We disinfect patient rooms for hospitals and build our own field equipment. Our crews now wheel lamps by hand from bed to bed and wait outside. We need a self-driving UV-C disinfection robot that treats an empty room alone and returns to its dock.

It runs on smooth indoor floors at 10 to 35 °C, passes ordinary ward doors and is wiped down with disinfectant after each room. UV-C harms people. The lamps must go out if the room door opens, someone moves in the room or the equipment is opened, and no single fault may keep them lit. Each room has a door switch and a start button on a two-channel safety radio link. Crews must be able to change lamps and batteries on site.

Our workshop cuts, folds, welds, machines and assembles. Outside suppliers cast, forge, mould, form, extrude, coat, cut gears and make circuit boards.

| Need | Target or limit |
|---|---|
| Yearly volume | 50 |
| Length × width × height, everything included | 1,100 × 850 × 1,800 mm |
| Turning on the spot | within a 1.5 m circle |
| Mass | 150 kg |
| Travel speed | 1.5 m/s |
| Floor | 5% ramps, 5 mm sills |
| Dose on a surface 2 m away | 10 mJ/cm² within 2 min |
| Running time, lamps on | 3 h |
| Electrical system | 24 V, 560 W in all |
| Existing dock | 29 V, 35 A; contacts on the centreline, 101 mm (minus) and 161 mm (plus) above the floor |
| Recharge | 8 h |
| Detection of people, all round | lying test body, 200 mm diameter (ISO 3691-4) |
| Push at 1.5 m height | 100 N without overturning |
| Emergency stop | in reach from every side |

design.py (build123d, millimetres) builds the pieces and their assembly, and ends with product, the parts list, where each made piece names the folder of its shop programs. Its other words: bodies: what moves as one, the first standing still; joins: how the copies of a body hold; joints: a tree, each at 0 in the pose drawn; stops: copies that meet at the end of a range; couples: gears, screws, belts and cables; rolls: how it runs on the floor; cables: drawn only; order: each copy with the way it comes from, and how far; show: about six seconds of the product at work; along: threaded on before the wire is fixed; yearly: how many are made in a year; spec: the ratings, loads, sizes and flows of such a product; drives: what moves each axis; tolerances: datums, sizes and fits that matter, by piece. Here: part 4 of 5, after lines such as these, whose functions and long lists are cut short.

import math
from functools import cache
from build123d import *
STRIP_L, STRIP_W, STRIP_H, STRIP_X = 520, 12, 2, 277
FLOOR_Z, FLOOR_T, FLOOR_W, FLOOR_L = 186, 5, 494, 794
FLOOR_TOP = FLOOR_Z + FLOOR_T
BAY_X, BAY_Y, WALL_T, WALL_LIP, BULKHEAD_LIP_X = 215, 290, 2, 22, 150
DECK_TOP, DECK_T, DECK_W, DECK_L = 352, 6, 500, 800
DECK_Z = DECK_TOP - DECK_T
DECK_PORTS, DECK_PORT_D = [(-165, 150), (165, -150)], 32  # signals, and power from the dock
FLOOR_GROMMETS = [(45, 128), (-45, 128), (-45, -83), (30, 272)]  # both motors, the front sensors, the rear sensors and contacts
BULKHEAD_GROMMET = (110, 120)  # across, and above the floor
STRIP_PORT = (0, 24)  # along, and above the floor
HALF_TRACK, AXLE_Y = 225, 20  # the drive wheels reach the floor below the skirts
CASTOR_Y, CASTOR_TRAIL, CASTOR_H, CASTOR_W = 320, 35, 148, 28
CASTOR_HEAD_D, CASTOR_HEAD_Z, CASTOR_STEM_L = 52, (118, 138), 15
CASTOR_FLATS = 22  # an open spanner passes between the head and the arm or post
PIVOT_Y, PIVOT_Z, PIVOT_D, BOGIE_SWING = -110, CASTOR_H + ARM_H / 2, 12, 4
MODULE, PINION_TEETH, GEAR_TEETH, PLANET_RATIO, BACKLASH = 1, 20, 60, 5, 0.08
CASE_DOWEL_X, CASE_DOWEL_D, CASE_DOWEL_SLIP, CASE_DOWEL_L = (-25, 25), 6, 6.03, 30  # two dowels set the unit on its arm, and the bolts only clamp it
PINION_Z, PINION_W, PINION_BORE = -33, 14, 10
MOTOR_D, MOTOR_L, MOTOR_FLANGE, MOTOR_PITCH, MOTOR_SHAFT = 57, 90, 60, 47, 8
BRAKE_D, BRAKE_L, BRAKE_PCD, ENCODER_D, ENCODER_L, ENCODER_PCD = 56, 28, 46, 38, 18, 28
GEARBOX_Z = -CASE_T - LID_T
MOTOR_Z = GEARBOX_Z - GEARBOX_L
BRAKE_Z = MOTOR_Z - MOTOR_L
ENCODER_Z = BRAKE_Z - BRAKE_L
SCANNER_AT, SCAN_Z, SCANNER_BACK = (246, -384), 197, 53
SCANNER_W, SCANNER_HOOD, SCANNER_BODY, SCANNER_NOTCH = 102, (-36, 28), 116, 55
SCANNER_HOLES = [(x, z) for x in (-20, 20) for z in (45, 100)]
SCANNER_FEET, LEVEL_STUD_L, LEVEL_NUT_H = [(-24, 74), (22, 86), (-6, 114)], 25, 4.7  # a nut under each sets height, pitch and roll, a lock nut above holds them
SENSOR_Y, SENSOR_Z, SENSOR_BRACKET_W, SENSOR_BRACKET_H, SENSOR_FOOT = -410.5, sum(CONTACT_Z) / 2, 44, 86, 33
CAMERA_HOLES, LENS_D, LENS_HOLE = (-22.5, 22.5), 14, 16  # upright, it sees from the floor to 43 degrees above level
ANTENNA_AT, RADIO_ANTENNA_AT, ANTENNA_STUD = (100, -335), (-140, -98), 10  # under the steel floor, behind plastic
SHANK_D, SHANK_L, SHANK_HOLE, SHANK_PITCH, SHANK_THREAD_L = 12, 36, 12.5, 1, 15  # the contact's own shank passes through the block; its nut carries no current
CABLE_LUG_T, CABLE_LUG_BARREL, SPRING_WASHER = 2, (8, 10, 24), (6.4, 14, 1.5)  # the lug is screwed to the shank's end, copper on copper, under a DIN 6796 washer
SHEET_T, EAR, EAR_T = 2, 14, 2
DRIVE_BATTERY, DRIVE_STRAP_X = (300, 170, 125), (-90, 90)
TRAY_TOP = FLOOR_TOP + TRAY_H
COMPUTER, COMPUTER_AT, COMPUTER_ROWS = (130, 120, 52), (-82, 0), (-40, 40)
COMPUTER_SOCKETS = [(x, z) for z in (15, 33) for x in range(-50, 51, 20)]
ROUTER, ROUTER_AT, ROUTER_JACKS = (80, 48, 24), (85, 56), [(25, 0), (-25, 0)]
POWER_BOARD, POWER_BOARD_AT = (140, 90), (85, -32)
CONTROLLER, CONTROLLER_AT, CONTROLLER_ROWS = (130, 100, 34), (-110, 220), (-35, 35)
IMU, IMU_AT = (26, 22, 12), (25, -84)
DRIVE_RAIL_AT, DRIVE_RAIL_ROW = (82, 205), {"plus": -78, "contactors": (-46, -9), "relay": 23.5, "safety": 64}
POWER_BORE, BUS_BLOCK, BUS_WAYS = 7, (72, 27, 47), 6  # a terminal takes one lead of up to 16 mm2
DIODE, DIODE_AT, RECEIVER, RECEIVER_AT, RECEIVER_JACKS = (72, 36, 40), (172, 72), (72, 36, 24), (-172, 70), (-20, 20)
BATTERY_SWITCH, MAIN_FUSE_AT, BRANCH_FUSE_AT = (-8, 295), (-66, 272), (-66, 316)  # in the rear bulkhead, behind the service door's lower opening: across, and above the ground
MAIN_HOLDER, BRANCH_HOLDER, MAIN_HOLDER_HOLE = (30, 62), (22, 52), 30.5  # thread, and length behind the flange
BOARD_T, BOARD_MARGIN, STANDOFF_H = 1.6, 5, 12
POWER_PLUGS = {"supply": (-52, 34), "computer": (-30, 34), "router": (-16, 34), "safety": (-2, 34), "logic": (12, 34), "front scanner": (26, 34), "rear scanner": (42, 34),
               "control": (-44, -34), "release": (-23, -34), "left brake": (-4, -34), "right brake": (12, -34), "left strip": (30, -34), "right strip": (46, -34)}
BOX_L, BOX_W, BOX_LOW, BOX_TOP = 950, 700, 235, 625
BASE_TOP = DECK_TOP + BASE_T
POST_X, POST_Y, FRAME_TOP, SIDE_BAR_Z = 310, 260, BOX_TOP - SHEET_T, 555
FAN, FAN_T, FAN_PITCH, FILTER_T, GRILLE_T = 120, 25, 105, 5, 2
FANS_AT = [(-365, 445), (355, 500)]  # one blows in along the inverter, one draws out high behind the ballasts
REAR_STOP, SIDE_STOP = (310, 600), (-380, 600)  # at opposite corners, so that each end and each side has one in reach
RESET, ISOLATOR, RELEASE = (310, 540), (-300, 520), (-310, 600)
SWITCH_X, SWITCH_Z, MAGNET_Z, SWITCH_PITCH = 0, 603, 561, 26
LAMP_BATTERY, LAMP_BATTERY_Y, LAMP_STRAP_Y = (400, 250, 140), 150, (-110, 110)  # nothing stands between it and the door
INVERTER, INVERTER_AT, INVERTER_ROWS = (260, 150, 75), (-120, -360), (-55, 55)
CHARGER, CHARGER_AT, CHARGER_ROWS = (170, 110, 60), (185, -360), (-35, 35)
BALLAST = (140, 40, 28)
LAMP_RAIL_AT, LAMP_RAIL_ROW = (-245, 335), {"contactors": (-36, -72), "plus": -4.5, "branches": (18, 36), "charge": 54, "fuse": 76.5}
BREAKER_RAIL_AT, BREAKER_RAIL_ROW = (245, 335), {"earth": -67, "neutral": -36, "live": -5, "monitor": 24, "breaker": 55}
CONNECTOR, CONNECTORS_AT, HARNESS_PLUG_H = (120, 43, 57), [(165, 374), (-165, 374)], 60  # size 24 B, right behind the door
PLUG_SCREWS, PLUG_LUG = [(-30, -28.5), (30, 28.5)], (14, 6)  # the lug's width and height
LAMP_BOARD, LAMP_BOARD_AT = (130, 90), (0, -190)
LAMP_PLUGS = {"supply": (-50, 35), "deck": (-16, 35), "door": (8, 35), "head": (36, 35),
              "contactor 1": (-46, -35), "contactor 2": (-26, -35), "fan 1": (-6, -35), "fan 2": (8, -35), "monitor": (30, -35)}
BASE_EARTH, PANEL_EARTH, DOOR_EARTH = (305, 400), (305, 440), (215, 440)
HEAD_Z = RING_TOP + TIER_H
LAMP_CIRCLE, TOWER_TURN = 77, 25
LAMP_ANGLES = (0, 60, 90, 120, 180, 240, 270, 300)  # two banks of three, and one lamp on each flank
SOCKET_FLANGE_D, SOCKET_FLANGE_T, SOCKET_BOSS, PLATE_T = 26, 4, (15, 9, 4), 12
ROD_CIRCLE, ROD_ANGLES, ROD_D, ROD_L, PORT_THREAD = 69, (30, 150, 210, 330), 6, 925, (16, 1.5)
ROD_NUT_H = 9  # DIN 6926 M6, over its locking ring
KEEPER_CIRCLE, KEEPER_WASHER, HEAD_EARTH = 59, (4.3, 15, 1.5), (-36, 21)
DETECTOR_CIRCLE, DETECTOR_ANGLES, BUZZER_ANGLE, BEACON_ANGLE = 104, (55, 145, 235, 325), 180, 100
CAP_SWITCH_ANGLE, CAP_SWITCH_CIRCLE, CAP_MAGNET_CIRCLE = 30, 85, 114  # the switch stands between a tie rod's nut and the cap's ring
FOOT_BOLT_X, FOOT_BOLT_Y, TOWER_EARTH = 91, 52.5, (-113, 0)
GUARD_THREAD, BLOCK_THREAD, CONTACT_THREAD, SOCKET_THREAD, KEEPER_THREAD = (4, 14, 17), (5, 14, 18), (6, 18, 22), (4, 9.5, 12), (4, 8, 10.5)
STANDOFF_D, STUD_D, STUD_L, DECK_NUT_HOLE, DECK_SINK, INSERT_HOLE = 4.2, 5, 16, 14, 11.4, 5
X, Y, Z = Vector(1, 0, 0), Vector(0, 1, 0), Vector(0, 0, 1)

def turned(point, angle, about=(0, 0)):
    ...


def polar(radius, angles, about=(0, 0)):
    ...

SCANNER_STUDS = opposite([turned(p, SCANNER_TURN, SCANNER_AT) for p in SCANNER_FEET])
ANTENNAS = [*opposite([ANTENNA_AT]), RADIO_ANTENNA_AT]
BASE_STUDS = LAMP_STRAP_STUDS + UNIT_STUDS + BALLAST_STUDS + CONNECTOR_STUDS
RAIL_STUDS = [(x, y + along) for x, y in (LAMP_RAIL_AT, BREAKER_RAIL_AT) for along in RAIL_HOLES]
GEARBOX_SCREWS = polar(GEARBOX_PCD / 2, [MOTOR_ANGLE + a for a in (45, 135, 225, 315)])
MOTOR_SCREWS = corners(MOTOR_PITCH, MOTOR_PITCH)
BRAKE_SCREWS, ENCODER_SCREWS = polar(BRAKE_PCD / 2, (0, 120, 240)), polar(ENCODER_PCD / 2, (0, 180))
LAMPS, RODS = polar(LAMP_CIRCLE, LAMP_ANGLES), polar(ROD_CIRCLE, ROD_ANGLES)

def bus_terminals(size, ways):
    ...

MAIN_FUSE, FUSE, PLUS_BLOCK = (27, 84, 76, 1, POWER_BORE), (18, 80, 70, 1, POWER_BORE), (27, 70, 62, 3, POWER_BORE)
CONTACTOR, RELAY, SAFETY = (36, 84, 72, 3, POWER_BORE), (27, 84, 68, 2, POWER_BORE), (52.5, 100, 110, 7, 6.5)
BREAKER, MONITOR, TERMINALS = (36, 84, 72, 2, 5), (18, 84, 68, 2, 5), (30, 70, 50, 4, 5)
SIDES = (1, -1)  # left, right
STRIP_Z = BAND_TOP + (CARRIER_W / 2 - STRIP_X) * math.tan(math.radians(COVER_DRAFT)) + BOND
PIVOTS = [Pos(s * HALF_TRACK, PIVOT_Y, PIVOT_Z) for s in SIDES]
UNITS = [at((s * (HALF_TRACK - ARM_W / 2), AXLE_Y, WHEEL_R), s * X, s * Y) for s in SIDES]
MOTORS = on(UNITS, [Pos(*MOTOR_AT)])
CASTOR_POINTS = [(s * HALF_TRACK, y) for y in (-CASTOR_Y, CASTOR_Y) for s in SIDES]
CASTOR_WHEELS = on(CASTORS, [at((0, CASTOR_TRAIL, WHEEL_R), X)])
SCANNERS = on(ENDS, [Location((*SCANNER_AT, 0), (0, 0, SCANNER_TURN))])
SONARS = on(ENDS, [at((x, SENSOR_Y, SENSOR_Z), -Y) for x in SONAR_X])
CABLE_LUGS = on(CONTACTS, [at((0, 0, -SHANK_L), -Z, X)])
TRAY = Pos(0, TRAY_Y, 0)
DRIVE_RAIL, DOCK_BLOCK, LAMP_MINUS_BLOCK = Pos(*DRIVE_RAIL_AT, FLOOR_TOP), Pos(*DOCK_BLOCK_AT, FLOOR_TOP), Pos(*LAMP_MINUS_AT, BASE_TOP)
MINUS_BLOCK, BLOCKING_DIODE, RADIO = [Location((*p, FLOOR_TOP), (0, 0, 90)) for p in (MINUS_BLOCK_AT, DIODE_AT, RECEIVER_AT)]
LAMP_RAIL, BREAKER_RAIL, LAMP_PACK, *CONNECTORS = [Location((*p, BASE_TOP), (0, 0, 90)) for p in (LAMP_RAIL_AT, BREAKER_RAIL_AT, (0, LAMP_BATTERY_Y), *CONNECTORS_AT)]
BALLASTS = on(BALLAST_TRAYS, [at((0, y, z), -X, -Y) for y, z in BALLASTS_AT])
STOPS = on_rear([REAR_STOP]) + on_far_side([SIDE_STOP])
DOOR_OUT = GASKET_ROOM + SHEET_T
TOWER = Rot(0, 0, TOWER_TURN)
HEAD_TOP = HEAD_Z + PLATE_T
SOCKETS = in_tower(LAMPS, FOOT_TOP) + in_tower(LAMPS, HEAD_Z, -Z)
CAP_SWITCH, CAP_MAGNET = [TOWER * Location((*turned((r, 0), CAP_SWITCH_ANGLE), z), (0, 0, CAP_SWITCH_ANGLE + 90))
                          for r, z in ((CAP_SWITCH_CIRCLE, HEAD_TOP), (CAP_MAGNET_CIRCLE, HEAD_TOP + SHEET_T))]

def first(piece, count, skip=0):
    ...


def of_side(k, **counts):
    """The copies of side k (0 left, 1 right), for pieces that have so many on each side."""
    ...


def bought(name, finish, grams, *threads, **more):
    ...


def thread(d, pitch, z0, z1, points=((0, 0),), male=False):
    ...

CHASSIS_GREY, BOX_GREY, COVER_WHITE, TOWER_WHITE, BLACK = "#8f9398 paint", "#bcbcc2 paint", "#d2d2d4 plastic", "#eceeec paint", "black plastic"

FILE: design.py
# The block screws have a nylon patch and go in dry, to spare the blocks round their inserts.
# Every other screw without a lock nut, and each castor stem, goes in with medium thread lock, though only some names say so
STANDARD = {
    "ISO7380 M3x6": ["Camera screw", "Board screw"], "ISO7380 M4x8": ["Tray screw", "Ballast screw", "Keeper screw", "Earth screw"], "ISO7380 M4x10": ["Pinion screw with thread lock", "Socket plate screw", "Door screw", "Cap magnet screw"],
    "ISO7380 M4x12": ["Block screw"], "ISO7380 M4x16": ["Guard screw", "Cap screw"], "ISO7380 M4x20": ["Cap switch screw"], "ISO7380 M4x40": ["Fan screw"], "ISO10511 M4": ["Fan lock nut"],
    "ISO7380 M5x8": ["Corner guard screw", "Floor screw with thread lock"], "ISO7380 M5x12": ["Upright screw"], "ISO7380 M5x16": ["Contact block screw"],
    "ISO7380 M6x10": ["Lug screw"], "ISO7380 M6x12": ["Gusset screw"], "ISO7380 M6x16": ["Hub screw with thread lock", "Terminal screw"], "ISO7380 M8x50": ["Frame screw"],
    "ISO4762 M3x25": ["Encoder screw"], "ISO4762 M4x16": ["Gearbox screw", "Motor screw"], "ISO4762 M4x35": ["Brake screw"], "ISO4762 M5x16": ["Plug screw"], "ISO4762 M5x25": ["Gear cover screw"],
    "ISO4762 M8x25": ["Post screw with thread lock"], "ISO4762 M8x45": ["Foot bolt"], "ISO4762 M8x60": ["Case bolt"], "ISO4762 M10x20": ["Deck bolt"], "ISO10642 M5x12": ["Deck screw"],
    "ISO7089 M8": ["Case washer"], "ISO7089 M10": ["Deck washer"], "ISO2338 4x16": ["Cover dowel"], "DIN6799 9": ["Pivot clip"], f"ROD M6x{ROD_L}": ["Tie rod"],
    "CLINCH M4": ["Tray nut", "Ballast nut", "Door nut", "Cap nut"], "CLINCH M5": ["Wall nut"], "STANDOFF M3x12": ["Standoff"], "STUD M5x16": ["Base stud", "Earth stud"], "INSERT M4x8": ["Block insert"],
    f"STUD M5x{LEVEL_STUD_L}": ["Levelling stud"], "ISO4032 M5": ["Levelling nut"], "ISO7089 M12": ["Contact washer"], "ISO4035 M12x1": ["Contact nut"], f"ISO2338 {CASE_DOWEL_D}x{CASE_DOWEL_L}": ["Case dowel"],
    "BEARING 6003": ["Axle bearing outer ring", "Axle bearing inner ring"],
}
GEARBOX = "planetary gearbox 52 mm, 5:1"
MOTOR = "brushless DC motor 57 mm, 24 V 200 W, 3500 rpm, 0.55 N m, with Hall sensors"
BRAKE = "spring-applied holding brake 1 N m, 24 V 7 W, with hand release"
ENCODER = "optical encoder 2500 pulses, 5 V"
CONNECTOR_HOUSING = "screw-locked heavy-duty connector 24 B with keyed modules for lamp, battery and signal leads, earth first"
CASTOR = f"hooded swivel castor 125 mm, 100 kg, M12 stem with a hexagon {CASTOR_FLATS} x {CASTOR_H - CASTOR_HEAD_Z[1]}, ball race, sealed wheel bearings, polyurethane tread"
M22 = thread(22, 1, 0, -14, male=True)
M22_NUT = thread(22, 1, -SHEET_T, -SHEET_T - 13)
M16 = thread(*PORT_THREAD, 0, 20, male=True)
BOUGHT = {
    "Floor grommet": bought("cable grommet 20 x 5", "black rubber", 2, material="rubber"),
    "Bulkhead grommet": bought("cable grommet 20 x 2", "black rubber", 2, material="rubber"),
    "Side grommet": bought("cable grommet 10 x 2", "black rubber", 1, material="rubber"),
    "Plate grommet": bought("cable grommet 45 x 2", "black rubber", 4, material="rubber"),
    "Guard sleeve": bought("flanged compression limiter 5.3 x 7 x 3.5", "zinc steel", 1, material="steel"),
    "Deck nut": bought("self-clinching nut M10 with knurled shank", "zinc steel", 14, thread(10, 1.5, 6, -5), material="steel"),
    "Deck socket": bought("circular bulkhead socket M32, 26 poles, keyed, with plug", BLACK, 70, thread(32, 1.5, 0, -DECK_T - 16, male=True)),
    "Deck power socket": bought("circular bulkhead socket M32, 2 poles, 60 A, keyed, with plug", BLACK, 70, thread(32, 1.5, 0, -DECK_T - 16, male=True)),
    "Deck socket nut": bought("lock nut M32 x 1.5", "nickel", 15, thread(32, 1.5, 0, 6)),
    "Pivot bush": bought("flanged plain bush 12 x 14 x 13, PTFE-lined bronze", "bronze", 5, material="bronze"),
    "Bogie buffer": bought("rubber buffer 16 x 8 with M4 stud", "black rubber", 4, thread(4, 0.7, 0, -6, male=True), material="rubber"),
    "Shaft seal": bought("radial lip seal 17 x 30 x 5", "black rubber", 5, material="rubber NBR"),
    "Gear key": bought("parallel key DIN 6885 A 5 x 5 x 12", "steel", 2, material="steel"),
    "Hub key": bought("parallel key DIN 6885 A 5 x 5 x 18", "steel", 3, material="steel"),
    "Support ring": bought("hardened support ring DIN 988 15 x 21 x 1.5", "steel", 2, material="steel"),
    "Keeper washer": bought("wide washer 4.3 x 15 x 1.5", "zinc steel", 2, material="steel"),
    "Hub washer": bought("shaft end washer 6.6 x 28 x 3", "zinc steel", 14, material="steel"),
    "Pinion washer": bought("shaft end washer 4.3 x 15 x 1.5", "zinc steel", 2, material="steel"),
    "Gearbox case": bought(GEARBOX, "steel", 380, thread(4, 0.7, GEARBOX_Z, GEARBOX_Z - 10, GEARBOX_SCREWS), thread(4, 0.7, MOTOR_Z, MOTOR_Z + 10, MOTOR_SCREWS)),
    "Gearbox output": bought(GEARBOX, "steel", 190, thread(4, 0.7, PINION_Z + PINION_W - 0.5, PINION_Z + PINION_W - 11.5)),
    "Gearbox sun": bought(GEARBOX, "steel", 25),
    "Motor stator": bought(MOTOR, "black paint", 950, thread(4, 0.7, BRAKE_Z, BRAKE_Z + 10, BRAKE_SCREWS)),
    "Motor rotor": bought(MOTOR, "steel", 400),
    "Brake body": bought(BRAKE, "zinc steel", 340, thread(3, 0.5, ENCODER_Z, ENCODER_Z + 10, ENCODER_SCREWS)),
    "Brake disc": bought(BRAKE, "dark grey plastic", 25),
    "Encoder body": bought(ENCODER, BLACK, 30), "Encoder disc": bought(ENCODER, "aluminium", 5),
    "Castor stem": bought(CASTOR, "zinc steel", 130, thread(12, 1.75, CASTOR_H, CASTOR_H + CASTOR_STEM_L, male=True)),
    "Castor fork": bought(CASTOR, "#77777a plastic", 300), "Castor wheel": bought(CASTOR, "#77777a plastic", 220), "Castor tread": bought(CASTOR, "#1c1e1e rubber", 110),
    "LED light strip": bought("LED light strip with diffuser, turquoise, 24 V 5 W, self-adhesive", "#40f5e0 plastic", 60),
    "Safety laser scanner": bought("safety laser scanner 270 degrees with switched fields and Ethernet data, 24 V 8 W", "#1b1719 plastic", 1200,
                                   [{"male": False, "d": 5, "pitch": 0.8, "from": [x, SCANNER_BACK, z], "to": [x, SCANNER_BACK - 10, z]} for x, z in SCANNER_HOLES]),
    "Depth camera": bought("stereo depth camera, 60 mm base, 87 x 58 degrees, USB 5 V", "dark grey plastic", 75, thread(3, 0.5, 0, 6, [(x, 0) for x in CAMERA_HOLES])),
    "Ultrasonic sensor": bought("ultrasonic sensor M18, 24 V", COVER_WHITE, 35, thread(18, 1, 0, -20, male=True)),
    "Sensor nut": bought("lock nut M18 x 1", "nickel", 6, thread(18, 1, 0, 4)),
    "Antenna": bought("dual-band stub antenna with M10 stud and coaxial lead", BLACK, 25, thread(ANTENNA_STUD, 1, 0, 13, male=True)),
    "Antenna nut": bought("lock nut M10 x 1", "nickel", 3, thread(ANTENNA_STUD, 1, 0, 4)),
    "Cable lug": bought("tinned copper cable lug 10 mm2, M6", "nickel", 6, material="copper"),
    "Conical washer": bought("conical washer DIN 6796 M6, drawn pressed flat", "zinc steel", 1, material="steel"),
    "Tie rod nut": bought("flange lock nut DIN 6926 M6", "zinc steel", 4, thread(6, 1, 0, ROD_NUT_H), material="steel"),
    **{name: bought("flange lock nut DIN 6926 M5", "zinc steel", 2, thread(5, 0.8, 0, 6), material="steel") for name in ("Flange lock nut", "Bracket lock nut")},
    "Earth nut": bought("nut M5 with captive toothed lock washer", "zinc steel", 2, thread(5, 0.8, 0, 6), material="steel"),
    "Drive battery": bought("lithium battery 24 V 40 Ah with protection circuit and thermistor", "#24406a plastic", 8500),
    "Lamp battery": bought("LiFePO4 battery 25.6 V 60 Ah with protection circuit, thermistor and data port", "#24406a plastic", 14000),
    "Battery pad": bought("self-adhesive EPDM foam tape 45 x 3", "black rubber", 1, material="foam"),
    "Computer": bought("industrial computer in a finned case, 24 V 25 W", "dark grey paint", 1100),
    "Wireless router": bought("wireless router, 24 V 4 W", "light grey plastic", 130),
    "Motor controller": bought("two-channel brushless motor controller, 24 V, 2 x 30 A, with logic supply and precharge", "black paint", 450),
    "Inertial sensor": bought("inertial sensor, USB 5 V", "orange plastic", 20),
    "Mounting rail": bought("top-hat rail EN 60715 35 x 7.5 x 220", "zinc steel", 75, material="steel"),
    "Battery switch knob": bought("rotary knob M22 for the battery switch, lockable when off", "red plastic", 30, M22),
    "Battery switch": bought("battery isolator switch 63 A, terminals 16 mm2, with M22 nut", "dark grey plastic", 120, M22_NUT),
    "Drive main fuse": bought("touch-safe panel fuse holder M30 with 50 A DC fuse, terminals 16 mm2", BLACK, 80, thread(MAIN_HOLDER[0], 1.5, 0, -14, male=True)),
    "Drive branch fuse": bought("touch-safe panel fuse holder M22 with 10 A DC fuse, terminals 10 mm2", BLACK, 40, M22),
    "Main holder nut": bought("lock nut M30 x 1.5", "nickel", 14, thread(MAIN_HOLDER[0], 1.5, 0, 5)),
    "Branch holder nut": bought("lock nut M22 x 1", "nickel", 9, thread(BRANCH_HOLDER[0], 1, 0, 5)),
    "Plus distribution block": bought("one-pole distribution block 125 A, six terminals 16 mm2, rail clip", "grey plastic", 130),
    "Distribution block": bought("one-pole distribution block 125 A, six terminals 16 mm2, with flanges", "grey plastic", 130),
    "Blocking diode": bought("two-terminal MOSFET blocking diode 40 A, 60 V, terminals 16 mm2", "black paint", 140),
    "Safety radio receiver": bought("two-channel safety radio receiver for the room's door switch and start button, 24 V 2 W", "yellow plastic", 110),
    "Main fuse": bought("fuse holder 14 x 51 with 50 A fuse, rail clip", "light grey plastic", 110),
    "Branch fuse": bought("fuse holder with 10 A fuse, rail clip", "light grey plastic", 60),
    "Charge fuse": bought("fuse holder with 20 A fuse, rail clip", "light grey plastic", 60),
    "Lamp current monitor": bought("current monitoring relay 230 V, 0.5 to 5 A, rail clip", "light grey plastic", 80),
    "Mains breaker": bought("two-pole circuit breaker 230 V 6 A with 30 mA residual current trip, rail clip", "light grey plastic", 200),
    "Contactor": bought("DC contactor 63 A with mirror contact, coil 24 V 3 W, rail clip", "light grey plastic", 260),
    "Charge relay": bought("solid-state charge relay 63 A, 24 V, closed by the dock's voltage, with status contact, rail clip", "light grey plastic", 120),
    "Safety controller": bought("two-channel safety controller with speed monitor for two encoders and force-guided relay outputs, 24 V 6 W, rail clip", "yellow plastic", 380),
    "Terminal strip": bought("terminal strip, 4 bridged ways, rail clip", "grey plastic", 55),
    "Earth terminal strip": bought("earth terminal strip, 4 bridged ways, rail clip", "green plastic", 70),
    "Harness socket": bought(f"surface socket of a {CONNECTOR_HOUSING}", "grey paint", 420, thread(5, 0.8, CONNECTOR[2], CONNECTOR[2] - 12, PLUG_SCREWS)),
    "Harness plug": bought(f"plug of a {CONNECTOR_HOUSING}", "grey paint", 330),
    "Inverter": bought("sine inverter 24 V to 230 V, 600 W, neutral bonded to its earth terminal", "#2f5f9f paint", 2700),
    "Charger": bought("DC-DC battery charger 24 V to 29 V 12 A, common minus, input fused, no reverse current", "dark grey paint", 1300),
    "Ballast": bought("electronic twin ballast 230 V, 2 x 22 W", "white paint", 170),
    "Gusset": bought("die-cast corner bracket 30 x 30, slot 8", "aluminium", 22, material="aluminium"),
    "Frame washer": bought("wide washer ISO 7093 8.4 x 24 x 2", "zinc steel", 6, material="steel"),
    "Lug washer": bought("wide washer ISO 7093 6.4 x 18 x 1.6", "zinc steel", 3, material="steel"),
    "Slot nut": bought("slot nut M6, slot 8", "zinc steel", 10, thread(6, 1, -0.6, -8), material="steel"),
    "Door switch": bought("coded magnetic safety switch, two channels, 24 V", "red plastic", 30, thread(4, 0.7, 0, 9, [(s * SWITCH_PITCH / 2, 0) for s in (-1, 1)])),
    "Cap switch": bought("compact coded magnetic safety switch, two channels, 24 V", "red plastic", 25, thread(4, 0.7, 0, 9, [(s * SWITCH_PITCH / 2, 0) for s in (-1, 1)])),
    "Cap magnet": bought("coded magnet for the compact safety switch", "red plastic", 15, thread(4, 0.7, 0, 9, [(s * SWITCH_PITCH / 2, 0) for s in (-1, 1)])),
    "Door magnet": bought("coded magnet for the safety switch", "red plastic", 15, thread(4, 0.7, 0, 9, [(s * SWITCH_PITCH / 2, 0) for s in (-1, 1)])),
    "Fan": bought("fan 120 x 25, 24 V 3 W", BLACK, 160),
    "Finger guard": bought("wire finger guard 120", "nickel", 40, material="steel"),
    "Fan filter": bought("fan guard 120 with filter mat", "light grey plastic", 45),
    "Emergency stop button": bought("latching emergency stop button 40 mm, M22", "red plastic", 35, M22),
    "Reset button": bought("push button M22, blue", "blue plastic", 20, M22),
    "Contact block with nut": bought("contact block, two channels and an auxiliary contact, 24 V, with M22 nut", "dark grey plastic", 40, M22_NUT),
    "Isolator knob": bought("rotary knob M22 for the isolator", BLACK, 30, M22),
    "Isolator switch": bought("three-pole battery isolator switch 63 A with M22 nut", "dark grey plastic", 140, M22_NUT),
    "Brake release button": bought("spring-return push button M22 with guard collar, yellow", "yellow plastic", 20, M22),
    "Brake release switch": bought("contact block, one make and two break contacts, 24 V, with M22 nut", "dark grey plastic", 40, M22_NUT),
    "Lamp socket": bought("ceramic four-pin lamp socket G10q with leads", "white ceramic", 22, material="ceramic"),
    "UV-C lamp": bought("UV-C lamp GPH436T5L, four pins, 22 W, 253.7 nm, ozone-free", "#22f5e8 plastic", 55, material="glass"),
    "Lamp buffer": bought("lamp buffer ring 18 x 21.5 x 6", "black rubber", 2, material="rubber FKM"),
    "Socket boot": bought("splash boot for a G10q lamp socket", "#eef2f0 rubber", 2, material="silicone"),
    "Motion detector": bought("passive infrared motion detector M16, right-angle head, 110 degrees, 10 m, two fail-safe contacts, 24 V", "white plastic", 20, M16),
    "Detector nut": bought("lock nut M16 x 1.5", "nickel", 4, thread(*PORT_THREAD, 0, 5)),
    "Buzzer": bought("panel buzzer M16, 24 V 0.5 W", "white plastic", 12, M16),
    "Warning light": bought("LED warning light M16, 24 V 0.5 W", "orange plastic", 12, M16),
}
PLANNED = {
    "Tower foot": thread(6, 1, 0, -PLATE_T, RODS),
    "Charging contact": thread(6, 1, -SHANK_L, CONTACT_THREAD[1] - SHANK_L) + thread(SHANK_D, SHANK_PITCH, -SHANK_L, SHANK_THREAD_L - SHANK_L, male=True),
}

SIDE_NAMES = ("left", "right")
CASTOR_NAMES = ("front left", "front right", "rear left", "rear right")
BODIES, JOINTS, COUPLES, BUFFER_STOPS, DRIVES, JOINS = {"chassis": []}, [], [], [], [], []


def hinge(name, carrier, point, axis, **more):
    return {"name": name, "type": "hinge", "on": carrier, "moves": name, "at": list(point), "axis": list(axis), **more}


def joined(how, pieces, others):
    """Each copy to one other, or to as many others in turn."""
    return [[piece, others[k * len(others) // len(pieces)], how] for k, piece in enumerate(pieces)]


for k, side in enumerate(SIDE_NAMES):
    bogie, wheel, pinion, rotor, n = f"{side} bogie", f"{side} drive wheel", f"{side} pinion", f"{side} motor rotor", k + 1
    BODIES[bogie] = of_side(k, Bogie_arm=1, Pivot_bush=2, Bogie_buffer=2, Gear_case=1, Case_dowel=2, Case_bolt=2, Case_washer=2, Shaft_seal=1, Axle_bearing_outer_ring=2, Gear_cover=1, Cover_dowel=2,
                            Gear_cover_screw=4, Gearbox_case=1, Gearbox_screw=4, Motor_stator=1, Motor_screw=4, Brake_body=1, Brake_screw=3, Encoder_body=1, Encoder_screw=2, Castor_stem=1)
    BODIES[wheel] = of_side(k, Axle=1, Axle_bearing_inner_ring=2, Gear_key=1, Hub_key=1, Gear_wheel=1, Support_ring=1, Wheel_hub=1, Tyre=1, Hub_washer=1, Hub_screw_with_thread_lock=1)
    BODIES[pinion] = of_side(k, Gearbox_output=1, Pinion=1, Pinion_washer=1, Pinion_screw_with_thread_lock=1)
    BODIES[rotor] = of_side(k, Motor_rotor=1, Gearbox_sun=1, Brake_disc=1, Encoder_disc=1)
    JOINTS += [hinge(bogie, "chassis", PIVOTS[k].position, X, range=[-BOGIE_SWING, BOGIE_SWING], holds_by="load"), hinge(wheel, bogie, UNITS[k].position, X),
               hinge(pinion, bogie, MOTORS[k].position, X), hinge(rotor, bogie, MOTORS[k].position, X)]
    COUPLES += [{"follows": pinion, "drive": wheel, "ratio": -GEAR_TEETH / PINION_TEETH, "between": [f"Pinion-{n}", f"Gear wheel-{n}"]},
                {"follows": rotor, "drive": pinion, "ratio": PLANET_RATIO, "between": [f"Gearbox sun-{n}", f"Gearbox output-{n}"], "unit": True}]
    BUFFER_STOPS += [{"joint": bogie, "at": s * BOGIE_SWING, "between": [name, "Chassis floor-1"]} for s, name in zip((-1, 1), of_side(k, Bogie_buffer=2))]
    DRIVES += [{"joint": wheel, "by": [f"Motor stator-{n}", f"Motor rotor-{n}"], "rated": 7, "peak": 15, "speed": 1380, "brake": True}]
    JOINS += [[f"Gearbox sun-{n}", f"Motor rotor-{n}", "press"], [f"Brake disc-{n}", f"Motor rotor-{n}", "press"], [f"Encoder disc-{n}", f"Motor rotor-{n}", "press"],
              [f"Tyre-{n}", f"Wheel hub-{n}", "overmould"], [f"Shaft seal-{n}", f"Gear case-{n}", "press"]]

for k, corner in enumerate(CASTOR_NAMES):
    swivel, wheel = f"{corner} castor swivel", f"{corner} castor wheel"
    BODIES[swivel], BODIES[wheel] = of_side(k, Castor_fork=1), of_side(k, Castor_wheel=1, Castor_tread=1)
    JOINTS += [hinge(swivel, f"{SIDE_NAMES[k]} bogie" if k < 2 else "chassis", (*CASTOR_POINTS[k], CASTOR_HEAD_Z[1]), Z), hinge(wheel, swivel, CASTOR_WHEELS[k].position, X)]

COVERS = ["Front cover-1", "Rear cover-1", "Left cover-1", "Right cover-1"]
STRAPS = first("Drive battery strap", 2) + first("Lamp battery strap", 2)
COVER_BLOCKS = [(1, 2), (3, 4), (5, 6, 7), (8, 9, 10)]
END_WALLS = ["Bulkhead-1", "Rear bulkhead-1"]
DRIVE_RAIL_DEVICES = ["Plus distribution block-1", "Contactor-1", "Contactor-2", "Charge relay-1", "Safety controller-1"]
LAMP_RAIL_DEVICES = ["Contactor-4", "Contactor-3", "Plus distribution block-2", "Branch fuse-1", "Branch fuse-2", "Charge fuse-1", "Main fuse-1"]
BREAKER_RAIL_DEVICES = ["Earth terminal strip-1", "Terminal strip-2", "Terminal strip-1", "Lamp current monitor-1", "Mains breaker-1"]
BASE_STUD_COUNT = len(BASE_STUDS + RAIL_STUDS)
JOINS += [
    # MIG stitch welds in the chassis; TIG in the box, ground flush, and in the cap
    *joined("weld", first("Chassis side", 2) + END_WALLS + first("Clevis", 2) + first("Castor post", 2) + first("Post brace", 4), ["Chassis floor-1"]),
    *joined("weld", first("Post brace", 4), first("Castor post", 2)),
    *[[side, wall, "weld"] for side in first("Chassis side", 2) for wall in END_WALLS],
    *joined("weld", ["Front panel-1", "Rear panel-1", *first("Hood lug", 4), *first("Side ledge", 2)], ["Hood-1"]), ["Cap ring-1", "Cap-1", "weld"],
    *joined("weld", first("End ledge", 2), ["Front panel-1", "Rear panel-1"]),
    *joined("press", first("Wall nut", 6), first("Chassis side", 2)), *joined("press", first("Wall nut", 4, 6), END_WALLS),
    *joined("press", first("Levelling stud", len(SCANNER_STUDS)), ["Chassis floor-1"]),
    *joined("press", first("Deck nut", 4), ["Deck-1"]), *joined("press", first("Tray nut", 6) + first("Standoff", 4), ["Electronics tray-1"]),
    *joined("press", first("Base stud", BASE_STUD_COUNT) + first("Standoff", 4, 4) + ["Earth stud-1"], ["Base plate-1"]), *joined("press", first("Ballast nut", 16), first("Ballast tray", 2)),
    *joined("press", first("Door nut", 10) + ["Earth stud-2"], ["Rear panel-1"]), ["Earth stud-3", "Service door-1", "press"], *joined("press", first("Cap nut", 3), ["Cap ring-1"]),
    *joined("press", first("Pivot bush", 4), first("Bogie arm", 2)), *joined("press", first("Cover dowel", 4), first("Gear case", 2)),
    *joined("press", first("Case dowel", 4), first("Gear case", 2)),
    *joined("press", first("Axle bearing inner ring", 4), first("Axle", 2)),
    *joined("press", first("Block insert", 10), first("Cover block", 10)),  # knurled, and melted in
    *joined("press", first("Lamp buffer", 16), first("UV-C lamp", 16)), *joined("press", first("Socket boot", 8), first("Lamp socket", 8)),
    *[[f"UV-C lamp-{k + 1}", f"Lamp cushion-{k % len(LAMPS) + 1}", "press"] for k in range(2 * len(LAMPS))],
    # two-part methacrylate under the blocks, acrylic adhesive under the strips, pads and gaskets
    *[[f"Cover block-{b}", cover, "glue"] for cover, blocks in zip(COVERS, COVER_BLOCKS) for b in blocks], *joined("glue", first("LED light strip", 2), COVERS[2:]),
    *joined("glue", first("Battery pad", 8), STRAPS), ["Foot gasket-1", "Hood-1", "glue"], ["Door gasket-1", "Service door-1", "glue"],
    *joined("clamp", DRIVE_RAIL_DEVICES, ["Mounting rail-1"]), *joined("clamp", LAMP_RAIL_DEVICES, ["Mounting rail-2"]), *joined("clamp", BREAKER_RAIL_DEVICES, ["Mounting rail-3"]),
]


# ---------------------------------------------------------------- wiring
def lead(d, colour, *points, start="chassis"):
    """A cable along straight runs, its corners bent to three diameters and more; its first leg may lie on another body."""
    points = [Vector(p) for p in points]
    points = [p for p, before in zip(points, [None, *points]) if before is None or (p - before).length > 0.5]
    ways = [(b - a).normalized() for a, b in zip(points, points[1:])]
    through = [[start, points[0], ways[0]]]
    for k, (corner, before, after) in enumerate(zip(points[1:], ways, ways[1:])):
        reach = 3.3 * d * math.tan(math.radians(before.get_angle(after)) / 2)
        if reach > 0.2:
            through += [["chassis" if k else start, corner - before * reach, before], ["chassis" if k else start, corner + after * reach, after]]
    through.append(["chassis", points[-1], ways[-1]])
    return {"d": d, "finish": f"{colour} plastic", "through": [[body, [round(v, 2) for v in p], [round(v, 3) for v in way]] for body, p, way in through]}


def over(z, a, *rest):
    """Up or down from a to the height z, along through the plan points, and to the last point."""
    *between, b = [tuple(p) for p in rest]
    return [tuple(a), (*tuple(a)[:2], z), *[(*p, z) for p in between], (*b[:2], z), b]


def into(socket, way, run, z):
    """The last points of a cable that comes down from the height z and enters a socket along the way."""
    before = Vector(socket) - way * run
    return [(before.X, before.Y, z), before, socket]


def spot(place, *point):
    return (place * Pos(*point)).position


def terminal(rail, x, device, k, side):
    width, depth, height, ways, _ = device
    return spot(rail, x + (k + 0.5) * width / ways - width / 2, side * (depth / 2 - 9), height - 18)


def socket(place, size, x, z=None):
    return spot(place, x, size[1] / 2 + 3, z or size[2] / 2)


def post(place, size, y):
    return spot(place, size[0] / 2 - 18, y, size[2] + 12)


PLUG_H, POLES = 7, (("red", -1.25), ("black", 1.25))
MAINS_CORES = (("live", "brown"), ("neutral", "blue"), ("earth", "green"))
DOOR_CORES = (("red", -2.5), ("black", 0), ("white", 2.5))  # the door switch's 24 V feed, and the return of each channel
power = lambda name: spot(TRAY * Pos(*POWER_BOARD_AT), *POWER_PLUGS[name], TRAY_TOP - SHEET_T + STANDOFF_H + BOARD_T + PLUG_H)

control = lambda name: spot(Pos(*LAMP_BOARD_AT), *LAMP_PLUGS[name], DECK_TOP + STANDOFF_H + BOARD_T + PLUG_H)
computer = lambda k: socket(TRAY * Pos(*COMPUTER_AT, TRAY_TOP), COMPUTER, *COMPUTER_SOCKETS[k])
router = lambda k: socket(TRAY * Pos(*ROUTER_AT, TRAY_TOP), ROUTER, 18 * k - 27)
jack = lambda k: spot(TRAY * Pos(*ROUTER_AT, TRAY_TOP), *ROUTER_JACKS[k], ROUTER[2] + 8)
driver = lambda k: socket(Location((*CONTROLLER_AT, FLOOR_TOP), (0, 0, 180)), CONTROLLER, 18 * k - 54)
on_block = lambda place, k: spot(place, *bus_terminals(BUS_BLOCK, BUS_WAYS)[k], BUS_BLOCK[2])
drive_minus = lambda k: on_block(MINUS_BLOCK, k)
dock_plus = lambda k: on_block(DOCK_BLOCK, k)
lamp_minus = lambda k: on_block(LAMP_MINUS_BLOCK, k)
diode = lambda k: spot(BLOCKING_DIODE, *bus_terminals(DIODE, 2)[k], DIODE[2])
radio = lambda k: spot(RADIO, RECEIVER_JACKS[k], 0, RECEIVER[2] + 8)
in_bay = lambda point, length, x, z=0: Vector(point[0] + x, BAY_Y + WALL_T - length, point[1] + z)
battery_switch = lambda side: in_bay(BATTERY_SWITCH, SHEET_T + 43, 10 * side, 12 * side)
drive_fuse = lambda side: in_bay(MAIN_FUSE_AT, MAIN_HOLDER[1], 7 * side)
drive_branch = lambda side: in_bay(BRANCH_FUSE_AT, BRANCH_HOLDER[1], 5 * side)
drive_plus = lambda k, side: terminal(DRIVE_RAIL, DRIVE_RAIL_ROW["plus"], PLUS_BLOCK, k, side)
drive_contactor = lambda n, k, side: terminal(DRIVE_RAIL, DRIVE_RAIL_ROW["contactors"][n], CONTACTOR, k, side)
relay = lambda k, side: terminal(DRIVE_RAIL, DRIVE_RAIL_ROW["relay"], RELAY, k, side)
safety = lambda k, side: terminal(DRIVE_RAIL, DRIVE_RAIL_ROW["safety"], SAFETY, k, side)
lamp_fuse = lambda side: terminal(LAMP_RAIL, LAMP_RAIL_ROW["fuse"], MAIN_FUSE, 0, side)
lamp_plus = lambda k, side: terminal(LAMP_RAIL, LAMP_RAIL_ROW["plus"], PLUS_BLOCK, k, side)
charge_fuse = lambda side: terminal(LAMP_RAIL, LAMP_RAIL_ROW["charge"], FUSE, 0, side)
lamp_branch = lambda n, side: terminal(LAMP_RAIL, LAMP_RAIL_ROW["branches"][n], FUSE, 0, side)
lamp_contactor = lambda n, k, side: terminal(LAMP_RAIL, LAMP_RAIL_ROW["contactors"][n], CONTACTOR, k, side)
breaker = lambda k, side: terminal(BREAKER_RAIL, BREAKER_RAIL_ROW["breaker"], BREAKER, k, side)
monitor = lambda k, side: terminal(BREAKER_RAIL, BREAKER_RAIL_ROW["monitor"], MONITOR, k, side)
strip = lambda pole, k, side: terminal(BREAKER_RAIL, BREAKER_RAIL_ROW[pole], TERMINALS, k, side)
inverter = lambda x: socket(Pos(*INVERTER_AT, BASE_TOP), INVERTER, x)
charger = lambda x: socket(Pos(*CHARGER_AT, BASE_TOP), CHARGER, x)
ballast = lambda k, x: socket(BALLASTS[k], BALLAST, x)
entry = lambda k, column, row: spot(CONNECTORS[k], -CONNECTOR[0] / 2, 9 * (1.5 - column), 18 + 9 * row)
outlet = lambda k, column, row: spot(CONNECTORS[k], 12 * (row - 3.5), 9 * (1.5 - column), CONNECTOR[2] + HARNESS_PLUG_H)
behind = lambda point: Vector(point[0], BOX_L / 2 - SHEET_T - 43, point[1])
DRIVE_PLUS, DRIVE_MINUS = [post(Pos(0, AXLE_Y, FLOOR_TOP), DRIVE_BATTERY, y) for y in (40, -40)]
LAMP_PLUS, LAMP_MINUS, LAMP_DATA = [*[post(LAMP_PACK, LAMP_BATTERY, y) for y in (40, -40)], post(LAMP_PACK, LAMP_BATTERY, 0) - Z * 12]
SIGNAL_PLUG, DOCK_PLUG = [Vector(*p, DECK_TOP + 26) for p in DECK_PORTS]
SIGNAL_PINS, DOCK_PINS = [Vector(*p, DECK_Z - 16) for p in DECK_PORTS]
POST_Z = DRIVE_PLUS.Z


def motor_leads(k):
    """Motor, encoder and brake, up through the floor; the loop under it takes the bogie's swing."""
    (x, y), side, bogie = FLOOR_GROMMETS[k], SIDE_NAMES[k], f"{SIDE_NAMES[k]} bogie"
    motor, brake, encoder = [spot(MOTORS[k], 0, d / 2 + 3, z) for d, z in ((MOTOR_D, BRAKE_Z + 20), (BRAKE_D, BRAKE_Z - 14), (ENCODER_D, ENCODER_Z - 11))]
    plug, counter = power(f"{side} brake"), safety(1 + 4 * k, -1)
    return [lead(7, "orange", *over(145 + 8 * k, motor, (x - 3.5, y, 262 + 10 * k)), *into(driver(3 + k), Y, 39, 262 + 10 * k), start=bogie),
            lead(4, "grey", *over(160, encoder, (x + 3.5, y + 2.6, 304 + 5 * k)), (counter.X, counter.Y, 304 + 5 * k), counter, start=bogie),
            lead(3, "black", *over(165, brake, (x + 3.5, y - 2.6, 322)), (x + 3.5, -95, 322), (plug.X, -95, 322), (plug.X, plug.Y, 322), plug, start=bogie)]


def end_leads(k):
    """A scanner's supply, its safety outputs and field inputs, and its data; and the antenna beside it."""
    s, (x, z), high = SIDES[k], BULKHEAD_GROMMET, POST_Z + 5
    top = lambda dx: [spot(SCANNERS[k], dx, y, SCAN_Z + SCANNER_BODY + 5) for y in (42, 80)]
    wall = lambda dx, dz: [(s * (x + dx), -s * y, FLOOR_TOP + z + dz) for y in (322, 274)] + [(s * (x + dx), -s * 250, high + dz)]
    down = lambda dz, to: [(to.X, to.Y, high + dz), to]
    return [lead(4, "black", *top(10), *wall(3, 3), *down(3, power(("front scanner", "rear scanner")[k]))),
            lead(4, "yellow", *top(0), *wall(-3, 3), *down(3, safety(k, -s))),
            lead(4, "blue", *top(-10), *wall(-3, -3), *into(router(1 + k), -Y, 20, high - 3)),
            lead(3, "black", (*ANTENNAS[k], FLOOR_Z + 13), (*ANTENNAS[k], FLOOR_TOP + z - 3), *wall(3, -3), *down(-3, jack(k)))]


def front_sensor_lead(d, start, dx, dy, to):
    """Under the floor, and up through it before the computer."""
    x, y = FLOOR_GROMMETS[2][0] + dx, FLOOR_GROMMETS[2][1] + dy
    return lead(d, "grey", start, (start.X, -360, start.Z), (x, -300, 172), (x, y, 172), (x, y, to.Z), to + Y * 22, to)


def rear_sonar_lead(k):
    start, (x, y), high = spot(SONARS[2 + k], 0, 0, -30), FLOOR_GROMMETS[3], 321 + 3 * k
    y += 5.5 * SIDES[k]
    return lead(3, "grey", start, (start.X, 355, start.Z), (x, y + 30, 172), (x, y, 172), (x, y, high), *into(computer(9 + k), -Y, 14, high))


def strip_lead(k, colour, pole):
    s, z, plug, high = SIDES[k], FLOOR_TOP + STRIP_PORT[1], power(f"{SIDE_NAMES[k]} strip") + X * pole, 285 + pole
    return lead(2, colour, (s * (STRIP_X - STRIP_W / 2), pole, STRIP_Z + 1.6), (s * 244, pole, STRIP_Z + 3.5), (s * 228, pole, z), (s * 200, pole, z), (s * 200, pole, high),
                (s * 200, plug.Y, high), (plug.X, plug.Y, high), plug)


def charge_lead(k, colour, high, *end):
    """From the barrel of a contact's lug, round and up through the floor."""
    tip, (x, y) = spot(CABLE_LUGS[k], CABLE_LUG_BARREL[2], 0, CABLE_LUG_BARREL[0] / 2 + 0.5), FLOOR_GROMMETS[3]
    x += 7 * k - 3.5
    return lead(6, colour, tip, tip + X * 22, tip + Vector(22, -40), (x, y, tip.Z), (x, y, high), *end)


def to_socket(x, z, end):
    """Along the line x at the height z, and down into a harness socket."""
    return [(x, 215, z), end - Y * 32, end]


def ballast_lead(k, tier):
    """Each ballast feeds one lamp of each tier through the connector on its side."""
    start, end = ballast(k, 40 * tier), entry(k // 4, 2 * (k % 4 // 2) + tier, 1 + k % 2)
    z = start.Z + 18 + 5 * (start.Y < 0)
    return lead(4, "white", start, (start.X, start.Y, z), (end.X, start.Y, z), *to_socket(end.X, z, end))


def ballast_loops(k):
    """The mains is looped from the first ballast of a tray to the other three."""
    a, b, c, d = [ballast(4 * k + n, -50) for n in (3, 2, 0, 1)]
    x, high, low, on_by = SIDES[k] * 188, a.Z + 16, b.Z + 16, -SIDES[k] * Y * 4
    step = lambda upper, lower: lead(4, "grey", *over(high, upper, (x, upper.Y, low)), (lower.X, lower.Y, low), lower)
    return [step(a + on_by, b - on_by), lead(4, "grey", *over(low + 14, b + on_by, c - on_by)), step(d + on_by, c + on_by)]


def mains_leads(n):
    """One core: from the inverter to the breaker or the earth strip, and from its strip to both ballast trays."""
    (pole, colour), apart = MAINS_CORES[n], 3.5 * (n - 1)
    source, left, right = inverter(100 - 2 * apart), ballast(3, -50) + Y * 4 + X * apart, ballast(7, -50) - Y * 4 + X * apart
    target, x, y, low, high = strip(pole, 0, -1) if pole == "earth" else breaker(n, -1), 282 + apart, -260 + apart, BASE_TOP + 9, 445 + apart
    return [lead(3, colour, source, (source.X, y, source.Z), (x, y, source.Z), (x, y, high), (x, target.Y - 30, high), (target.X, target.Y, high), target),
            lead(3, colour, *over(535 + apart, strip(pole, 0, 1), left)),
            lead(3, colour, *over(high - 12, strip(pole, 1, -1), (x - 12, 210), (x - 12, y, low)), (right.X, y, low), (right.X, y, 535), (right.X, right.Y, 535), right)]


def lamp_lead(k):
    """From a socket to the plug on its side. The upper leads climb inside the core, with slack to lift their sockets out."""
    n, tier, boss = k % len(LAMPS), k // len(LAMPS), spot(SOCKETS[k], 0, 0, -PLATE_T - SOCKET_BOSS[2])
    side, column = ((0, 1), (0, 0), (1, 3), (1, 0), (1, 1), (1, 2), (0, 2), (0, 3))[n]
    core, z, end = turned(polar(18, LAMP_ANGLES)[n], TOWER_TURN), 550 + 5 * column + 10 * tier, outlet(side, column, tier)
    start = over(HEAD_TOP + 40, boss, (*core, z)) if tier else [boss, (boss.X, boss.Y, z)]
    return lead(4, "white", *start, (end.X, end.Y, z), end)


def head_lead(k, colour="grey", pole=0):
    """A six-core cable to a detector, or one wire to the buzzer or the warning light."""
    angle = (*DETECTOR_ANGLES, BUZZER_ANGLE, BEACON_ANGLE)[k] + TOWER_TURN
    (x, y), core, end = turned((DETECTOR_CIRCLE, pole), angle), turned((10, pole), angle), outlet(0, k % 4, 2 + k // 4) + Y * pole
    return lead(2 if pole else 4, colour, *over(HEAD_TOP + 28, (x, y, HEAD_Z + 20), (*core, 578)), (end.X, end.Y, 578), end)


def to_plug(z, end):
    """Across at the height z, and straight into a plug or terminal."""
    return [(end.X, end.Y, z), end]


def panel_lead(d, colour, point, z, end):
    """From the back of a switch in the rear panel."""
    start = behind(point)
    return lead(d, colour, start, start - Y * 6 * d, (start.X, start.Y - 6 * d, z), *to_plug(z, end))


def fan_lead(n):
    y, z = FANS_AT[n][0] + SIDES[n] * 56, FANS_AT[n][1] + 39
    return lead(3, "black", (SHEET_T + FAN_T - BOX_W / 2, y, z), (-283, y, z), (-283, y, 572), (-283, 330, 572), *to_plug(572, outlet(1, n, 2)))


# Rails
#   Drive, 24 V, 50 A: drive battery, battery switch, drive main fuse, plus block, contactors 1 and 2, motor controller (2 x 30 A), both motors (10 A rated, 22 A peak each),
#     and back by the minus block. Switch and both drive fuses are reached through the service door; with the switch off, nothing in the carrier hangs on the drive battery.
#     The Hall sensors report to the motor controller. The encoders take 5 V from the safety controller, which checks speed and standstill,
#     switches the scanners' fields by them, and passes the counts on to the motor controller.
#   Auxiliary, 24 V, 3.6 A: plus block, drive branch fuse, deck socket, the isolator's second pole, power board, and through its fuses computer, router, safety controller
#     with the radio receiver, the motor controller's logic and precharge, scanners, light strips and brakes. With the isolator off, all contactors are open and both brakes hold.
#     Camera, ultrasonic and inertial sensors and the lamp battery's data port each have a socket of the computer; the scanners' range data reach it through the router.
#   Brakes, 24 V, 0.6 A: power board, two force-guided contacts of the safety controller in series, one on each channel, both coils. The controller reads the coils' voltage back.
#   Brake release, 24 V, 0.6 A: drive branch fuse or branch fuse 2, both ahead of the isolator, power board, the auxiliary contacts of both stop buttons, release button, both coils.
#     Either battery frees the wheels for as long as the button is held and no stop button is down; its break contacts open both stop channels meanwhile.
#   Charge, 29 V, 33 A: rear contacts, dock block, and from there 20 A through charge relay, blocking diode and plus block to the drive battery, and 13 A through deck power socket,
#     charger, charge fuse and the lamp's plus block to the lamp battery. The dock's voltage closes the relay, so a flat battery charges too. Neither diode nor charger
#     lets a battery feed the dock block, so off the dock the relay opens and the contacts are dead; a relay that still reports closed stops the robot.
#   Lamp, 25.6 V, 18 A: lamp battery, main fuse, plus block, isolator, contactors 3 and 4, inverter, and back by the lamp's minus block, which the charger joins to the carrier's.
#   Lamp mains, 230 V, 1.8 A: inverter, mains breaker, current monitor, live and neutral strips, eight ballasts, both harness plugs, sixteen lamps. The inverter bonds
#     its neutral to earth ahead of the breaker. Ballasts, base plate, hood, door, foot and head plate have earth wires; cores and ring are clamped between
#     faces that are masked from the coat, and the cap's ring lies on one.
#   Lamp control, 24 V, 0.7 A: branch fuse 1, the isolator's third pole, lamp control board, and from it both fans, contactor coils, door and cap switches, motion detectors, buzzer and warning light.
#     Each coil is fed through a loop of its own, with one contact each of door switch, cap switch and safety controller; a break opens the contactor, whatever the board's program does.
#     The mirror contacts and the current monitor report back to the safety controller. The monitor takes its own supply between the live that it measures and the neutral strip.
# Nobody in the room: the safety controller closes its lamp contacts only while the radio receiver reports the room's door shut, and 30 s of buzzer after a start from outside.
#   The motion detectors are two more of its inputs. They would see the robot's own travel, so its lamp contacts stay open until the encoders have shown standstill
#   for 3 s and the detectors see nobody, and open again when a wheel turns. An open door, a lost radio link or a warm body at a halt ends the treatment until a new start from outside.
# Both stop buttons and the reset button reach the safety controller through the right harness plug and the deck socket. Its outputs feed the coils of all four
# contactors and both brakes, so either button cuts the drives and the lamps. Every lead of hood and tower ends in one of the two harness plugs.
# Plus leads under 6 mm lie behind a branch or charge fuse; each battery post, and each terminal of a fuse, block, switch, relay or contactor, takes one lead.
CABLES = [
    # the carrier
    lead(6, "red", DRIVE_PLUS, (DRIVE_PLUS.X, 120, POST_Z), (battery_switch(1).X, 120, POST_Z), (battery_switch(1).X, 190, POST_Z), battery_switch(1) - Y * 25, battery_switch(1)),
    lead(6, "red", battery_switch(-1), battery_switch(-1) - Y * 47, drive_fuse(1) - Y * 30, drive_fuse(1)),
    lead(6, "red", drive_fuse(-1), (drive_fuse(-1).X, drive_plus(0, -1).Y, drive_fuse(-1).Z), *to_plug(drive_fuse(-1).Z, drive_plus(0, -1))),
    lead(6, "red", *over(275, drive_plus(0, 1), drive_contactor(0, 2, 1))),
    lead(6, "red", *over(285, drive_contactor(0, 0, -1), drive_contactor(1, 1, -1))),
    lead(6, "red", *over(290, drive_contactor(1, 2, 1), (drive_contactor(1, 2, 1).X, 142, 290))[:-1], *into(driver(5), Y, 25, 290)),
    lead(6, "black", DRIVE_MINUS, *to_plug(POST_Z, drive_minus(5))),
    lead(6, "black", *over(POST_Z, drive_minus(4), (driver(6).X, drive_minus(4).Y), (driver(6).X, 40, POST_Z))[:-1], (driver(6).X, 90, 300), *into(driver(6), Y, 25, 300)),
    *motor_leads(0), *motor_leads(1),
    charge_lead(1, "red", 275, *to_plug(275, dock_plus(0))),
    charge_lead(0, "black", 312, (205, FLOOR_GROMMETS[3][1], 312), (205, -15, 312), *to_plug(312, drive_minus(3))),
    lead(6, "red", *over(280, dock_plus(3), relay(0, 1))),
    lead(6, "red", *over(285, relay(0, -1), (relay(0, -1).X, 131), (diode(1).X, 131), diode(1))),
    lead(6, "red", *over(297, diode(0), (diode(0).X, 116), (drive_plus(2, -1).X, 116), drive_plus(2, -1))),
    lead(3, "black", *over(291, relay(1, 1), (relay(1, 1).X, 141), (183, 141), (183, -30), drive_minus(2))),
    lead(6, "red", *over(300, dock_plus(5), (192, dock_plus(5).Y), (192, -105), DOCK_PINS + X * 5)),
    lead(6, "black", *over(300, drive_minus(1), DOCK_PINS - X * 5)),
    lead(6, "red", *over(drive_branch(1).Z, drive_plus(1, -1), (drive_branch(1).X, drive_plus(1, -1).Y), drive_branch(1))),
    lead(4, "red", drive_branch(-1), drive_branch(-1) - Y * 35, (SIGNAL_PINS.X, 205, 300), *to_plug(300, SIGNAL_PINS + Y * 9)),
    lead(4, "red", *over(310, SIGNAL_PINS - X * 9, (SIGNAL_PINS.X - 9, -105), (power("supply").X - 2, -105), power("supply") - X * 2)),
    lead(4, "red", *over(315, SIGNAL_PINS - Y * 9, (SIGNAL_PINS.X, power("release").Y), power("release"))),
    lead(4, "black", *over(290, drive_minus(0), power("supply") + X * 2)),
    lead(3, "black", *over(250, (*RADIO_ANTENNA_AT, FLOOR_Z + 13), (radio(0).X, RADIO_ANTENNA_AT[1]), radio(0))),
    lead(4, "yellow", *over(320, radio(1), (radio(1).X, 120), (safety(6, -1).X, 120), safety(6, -1))),
    lead(4, "black", *over(275, power("computer"), (power("computer").X, -115, 275))[:-1], *into(computer(11), -Y, 20, 275)),
    lead(3, "black", *over(255, power("router"), (power("router").X, -130, 255))[:-1], *into(router(3), -Y, 20, 255)),
    lead(4, "black", *over(336, power("safety"), (power("safety").X, 140), safety(2, -1))),
    lead(3, "black", *over(325, power("logic"), (power("logic").X, -95, 325))[:-1], (driver(2).X, 100, 325), *into(driver(2), Y, 30, 325)),
    lead(4, "yellow", *over(338, power("control"), (power("control").X, 112), (safety(3, -1).X, 112), safety(3, -1))),
    *[lead(3, "yellow", *over(312 + 4 * n, safety(2 + n, 1), drive_contactor(n, 1, 1))) for n in (0, 1)],
    lead(3, "grey", *over(304, safety(0, 1), relay(1, -1))),
    lead(4, "grey", *over(320, safety(4, 1), (safety(4, 1).X, 165), (driver(1).X, 165, 320))[:-1], *into(driver(1), Y, 30, 320)),
    lead(4, "blue", computer(5), computer(5) + Y * 38, (router(0).X, computer(5).Y + 38, router(0).Z), router(0)),
    lead(4, "violet", *into(computer(6), -Y, 30, 321)[::-1], (computer(6).X, 100, 321), *into(driver(0), Y, 20, 321)),
    lead(4, "blue", *into(computer(7), -Y, 22, 338)[::-1], (computer(7).X, 130, 338), (safety(4, -1).X, 130, 338), (safety(4, -1).X, safety(4, -1).Y, 338), safety(4, -1)),
    lead(3, "violet", *into(computer(8), -Y, 14, 300)[::-1], (SIGNAL_PINS.X + 6, -90, 300), (SIGNAL_PINS.X + 6, SIGNAL_PINS.Y - 6, 300), SIGNAL_PINS + Vector(6, -6)),
    lead(3, "grey", (*IMU_AT, FLOOR_TOP + IMU[2]), (*IMU_AT, 258), *into(computer(1), -Y, 34, 258)),
    *[front_sensor_lead(3, spot(SONARS[k], 0, 0, -30), -4, 3 * SIDES[k], computer(2 + k)) for k in (0, 1)], front_sensor_lead(4, Vector(0, SENSOR_Y, SENSOR_Z), 3, 0, computer(4)),
    rear_sonar_lead(0), rear_sonar_lead(1), *end_leads(0), *end_leads(1), *[strip_lead(k, *pole) for k in (0, 1) for pole in POLES],
    lead(6, "yellow", *over(306, safety(5, 1), SIGNAL_PINS + Vector(6, 3))),

    # the base plate
    lead(6, "red", LAMP_PLUS, LAMP_PLUS - Y * 42, (lamp_fuse(-1).X, LAMP_PLUS.Y - 42, LAMP_PLUS.Z), (lamp_fuse(-1).X, lamp_fuse(-1).Y, LAMP_PLUS.Z), lamp_fuse(-1)),
    lead(6, "red", *over(476, lamp_fuse(1), lamp_plus(0, 1))),
    lead(6, "red", *over(480, lamp_plus(0, -1), (lamp_plus(0, -1).X, 272, 480))[:-1], *into(entry(1, 0, 3), Y, 42, 480)),
    lead(6, "red", *over(468, lamp_contactor(0, 0, -1), (entry(1, 1, 3).X, 265, 468))[:-1], *into(entry(1, 1, 3), Y, 49, 468)),
    lead(6, "red", *over(455, lamp_contactor(0, 0, 1), lamp_contactor(1, 1, -1))),
    lead(6, "red", *over(490, lamp_contactor(1, 0, 1), (-145, 200), (-145, -170, 490))[:-1], *into(inverter(-90), -Y, 30, 490)),
    lead(6, "black", LAMP_MINUS, (LAMP_MINUS.X, -50, LAMP_MINUS.Z), *to_plug(LAMP_MINUS.Z, lamp_minus(4))),
    lead(6, "black", *over(450, lamp_minus(0), (lamp_minus(0).X, -200, 450))[:-1], *into(inverter(-60), -Y, 40, 450)),
    lead(6, "red", *over(460, lamp_plus(2, 1), charge_fuse(-1))),
    lead(6, "red", *over(452, lamp_plus(1, 1), lamp_branch(1, -1))),
    lead(6, "red", *over(444, lamp_plus(1, -1), lamp_branch(0, 1))),
    lead(3, "red", *over(460, lamp_branch(1, 1), (lamp_branch(1, 1).X, 278, 460))[:-1], *into(entry(1, 2, 3), Y, 36, 460)),
    lead(3, "red", *over(472, lamp_branch(0, -1), (lamp_branch(0, -1).X, 290, 472))[:-1], *into(entry(1, 2, 4), Y, 24, 472)),
    lead(3, "red", *over(396, control("supply") - X * 2, (-134, control("supply").Y, 396))[:-1], *to_socket(-134, 396, entry(1, 0, 0))),
    lead(3, "black", *over(430, lamp_minus(2), control("supply") + X * 2)),
    *[lead(6, colour, *over(430, DOCK_PLUG + X * 4 * pole, (charger(50).X + 4 * pole, -272, 430))[:-1], *into(charger(50 + 4 * pole), -Y, 30, 430)) for colour, pole in POLES],
    lead(5, "red", *into(charger(-55), -Y, 22, 480)[::-1], (-139, -100, 480), (-139, 230, 480), (charge_fuse(1).X + 14, 230, 488), (charge_fuse(1).X, charge_fuse(1).Y, 488), charge_fuse(1)),
    lead(5, "black", *into(charger(-45), -Y, 22, 470)[::-1], (charger(-45).X, lamp_minus(5).Y, 470), *to_plug(470, lamp_minus(5))),
    *[core for n in range(len(MAINS_CORES)) for core in mains_leads(n)],
    lead(3, "brown", *over(445, breaker(0, 1), monitor(0, -1))), lead(3, "brown", *over(440, monitor(0, 1), strip("live", 3, -1))), lead(3, "blue", *over(452, breaker(1, 1), strip("neutral", 3, -1))),
    lead(3, "blue", *over(432, strip("neutral", 3, 1), monitor(1, -1))),
    lead(3, "green", *over(425, strip("earth", 2, -1), (BASE_EARTH[0], 300), (*BASE_EARTH, DECK_TOP + STUD_L))),
    lead(3, "green", *over(425, strip("earth", 2, 1), (entry(0, 3, 0).X, 285, 425))[:-1], *into(entry(0, 3, 0), Y, 29, 425)),
    *ballast_loops(0), *ballast_loops(1), *[ballast_lead(k, tier) for k in range(len(BALLASTS)) for tier in (0, 1)],
    *[lead(4, "yellow", *over(455 + 5 * n, control(f"contactor {n + 1}"), (-134, control(f"contactor {n + 1}").Y), (-134, 245), lamp_contactor(n, 2, -1))) for n in (0, 1)],
    lead(3, "grey", *over(460, control("monitor"), (134, control("monitor").Y), (134, 295), (monitor(1, 1).X, 295), monitor(1, 1))),
    *[lead(3, "black", *over(400 + 4 * n, control(name), (-134, control(name).Y, 400 + 4 * n))[:-1], *to_socket(-134, 400 + 4 * n, entry(1, n + 1, 0))) for n, name in enumerate(("door", "fan 1", "fan 2"))],
    lead(5, "grey", *over(405, control("head"), (135, control("head").Y, 405))[:-1], *to_socket(135, 405, entry(0, 0, 0))),
    lead(5, "yellow", *over(418, control("deck"), (SIGNAL_PLUG.X, control("deck").Y), SIGNAL_PLUG - Y * 7)),
    lead(7, "yellow", SIGNAL_PLUG + Y * 5, (SIGNAL_PLUG.X, SIGNAL_PLUG.Y + 5, 412), *to_socket(SIGNAL_PLUG.X, 412, entry(1, 3, 3))),
    lead(3, "violet", *over(518, LAMP_DATA, (-60, 280), (SIGNAL_PLUG.X + 8, 280), SIGNAL_PLUG + X * 8)),

    # hood and tower
    *[lamp_lead(k) for k in range(2 * len(LAMPS))], *[head_lead(k) for k in range(4)], *[head_lead(k, *pole) for k in (4, 5) for pole in POLES],
    *[panel_lead(6, "red", (ISOLATOR[0] + 10, z), z, outlet(1, n, 5)) for n, z in enumerate((ISOLATOR[1] - 12, ISOLATOR[1] + 12))],
    panel_lead(5, "red", (ISOLATOR[0] - 6, ISOLATOR[1]), 560, outlet(1, 0, 6)), panel_lead(4, "red", RELEASE, RELEASE[1], outlet(1, 0, 7)),
    panel_lead(4, "yellow", REAR_STOP, REAR_STOP[1], outlet(1, 3, 6)), panel_lead(3, "blue", RESET, 592, outlet(1, 3, 7)),
    lead(4, "yellow", spot(STOPS[1], 0, 0, -SHEET_T - 43), (-275, *SIDE_STOP), (-275, SIDE_STOP[0] + 60, 582), (-275, 320, 582), *to_plug(582, outlet(1, 2, 2))),
    fan_lead(0), fan_lead(1),
    *[lead(2, colour, (SWITCH_X + pole, BOX_L / 2 - SHEET_T - 13, SWITCH_Z - 18), (SWITCH_X + pole, 440 - pole, SWITCH_Z - 18), *to_plug(SWITCH_Z - 18, outlet(1, 2, 7) - Y * pole)) for colour, pole in DOOR_CORES],
    lead(3, "green", (PANEL_EARTH[0], BOX_L / 2 - STUD_L, PANEL_EARTH[1]), (PANEL_EARTH[0], 435, PANEL_EARTH[1]), (PANEL_EARTH[0], 435, 500), *to_plug(500, outlet(0, 3, 7))),
    lead(3, "green", (PANEL_EARTH[0], BOX_L / 2 - STUD_L, PANEL_EARTH[1]), (PANEL_EARTH[0], 445, PANEL_EARTH[1]), (280, 445, 385), (240, 445, 385), (DOOR_EARTH[0], 445, DOOR_EARTH[1]),
         (DOOR_EARTH[0], BOX_L / 2 + DOOR_OUT - STUD_L, DOOR_EARTH[1])),
    lead(3, "green", (*TOWER_EARTH, FRAME_TOP - 2.2), (*TOWER_EARTH, 570), *to_plug(570, outlet(0, 0, 4))),
    lead(3, "green", *over(HEAD_TOP + 20, spot(TOWER, *HEAD_EARTH, HEAD_TOP + 2.2), (0, 0, 574)), *to_plug(574, outlet(0, 1, 4))),
    lead(4, "yellow", *over(HEAD_TOP + 28, spot(CAP_SWITCH, 0, -12, 13), (*turned((18, 0), CAP_SWITCH_ANGLE + TOWER_TURN), 583)), *to_plug(583, outlet(0, 2, 3))),
]


# ---------------------------------------------------------------- order of assembly
def put(names, way=None, travel=60, **more):
    return {"put": [names] if isinstance(names, str) else names, **({"from": list(way), "travel": travel} if way is not None else {}), **more}


def group(name, steps, way=None, travel=60, **more):
    """What is built aside, and then put in as one."""
    return [{"group": name, "steps": steps}, put("@" + name, way, travel, **more)]
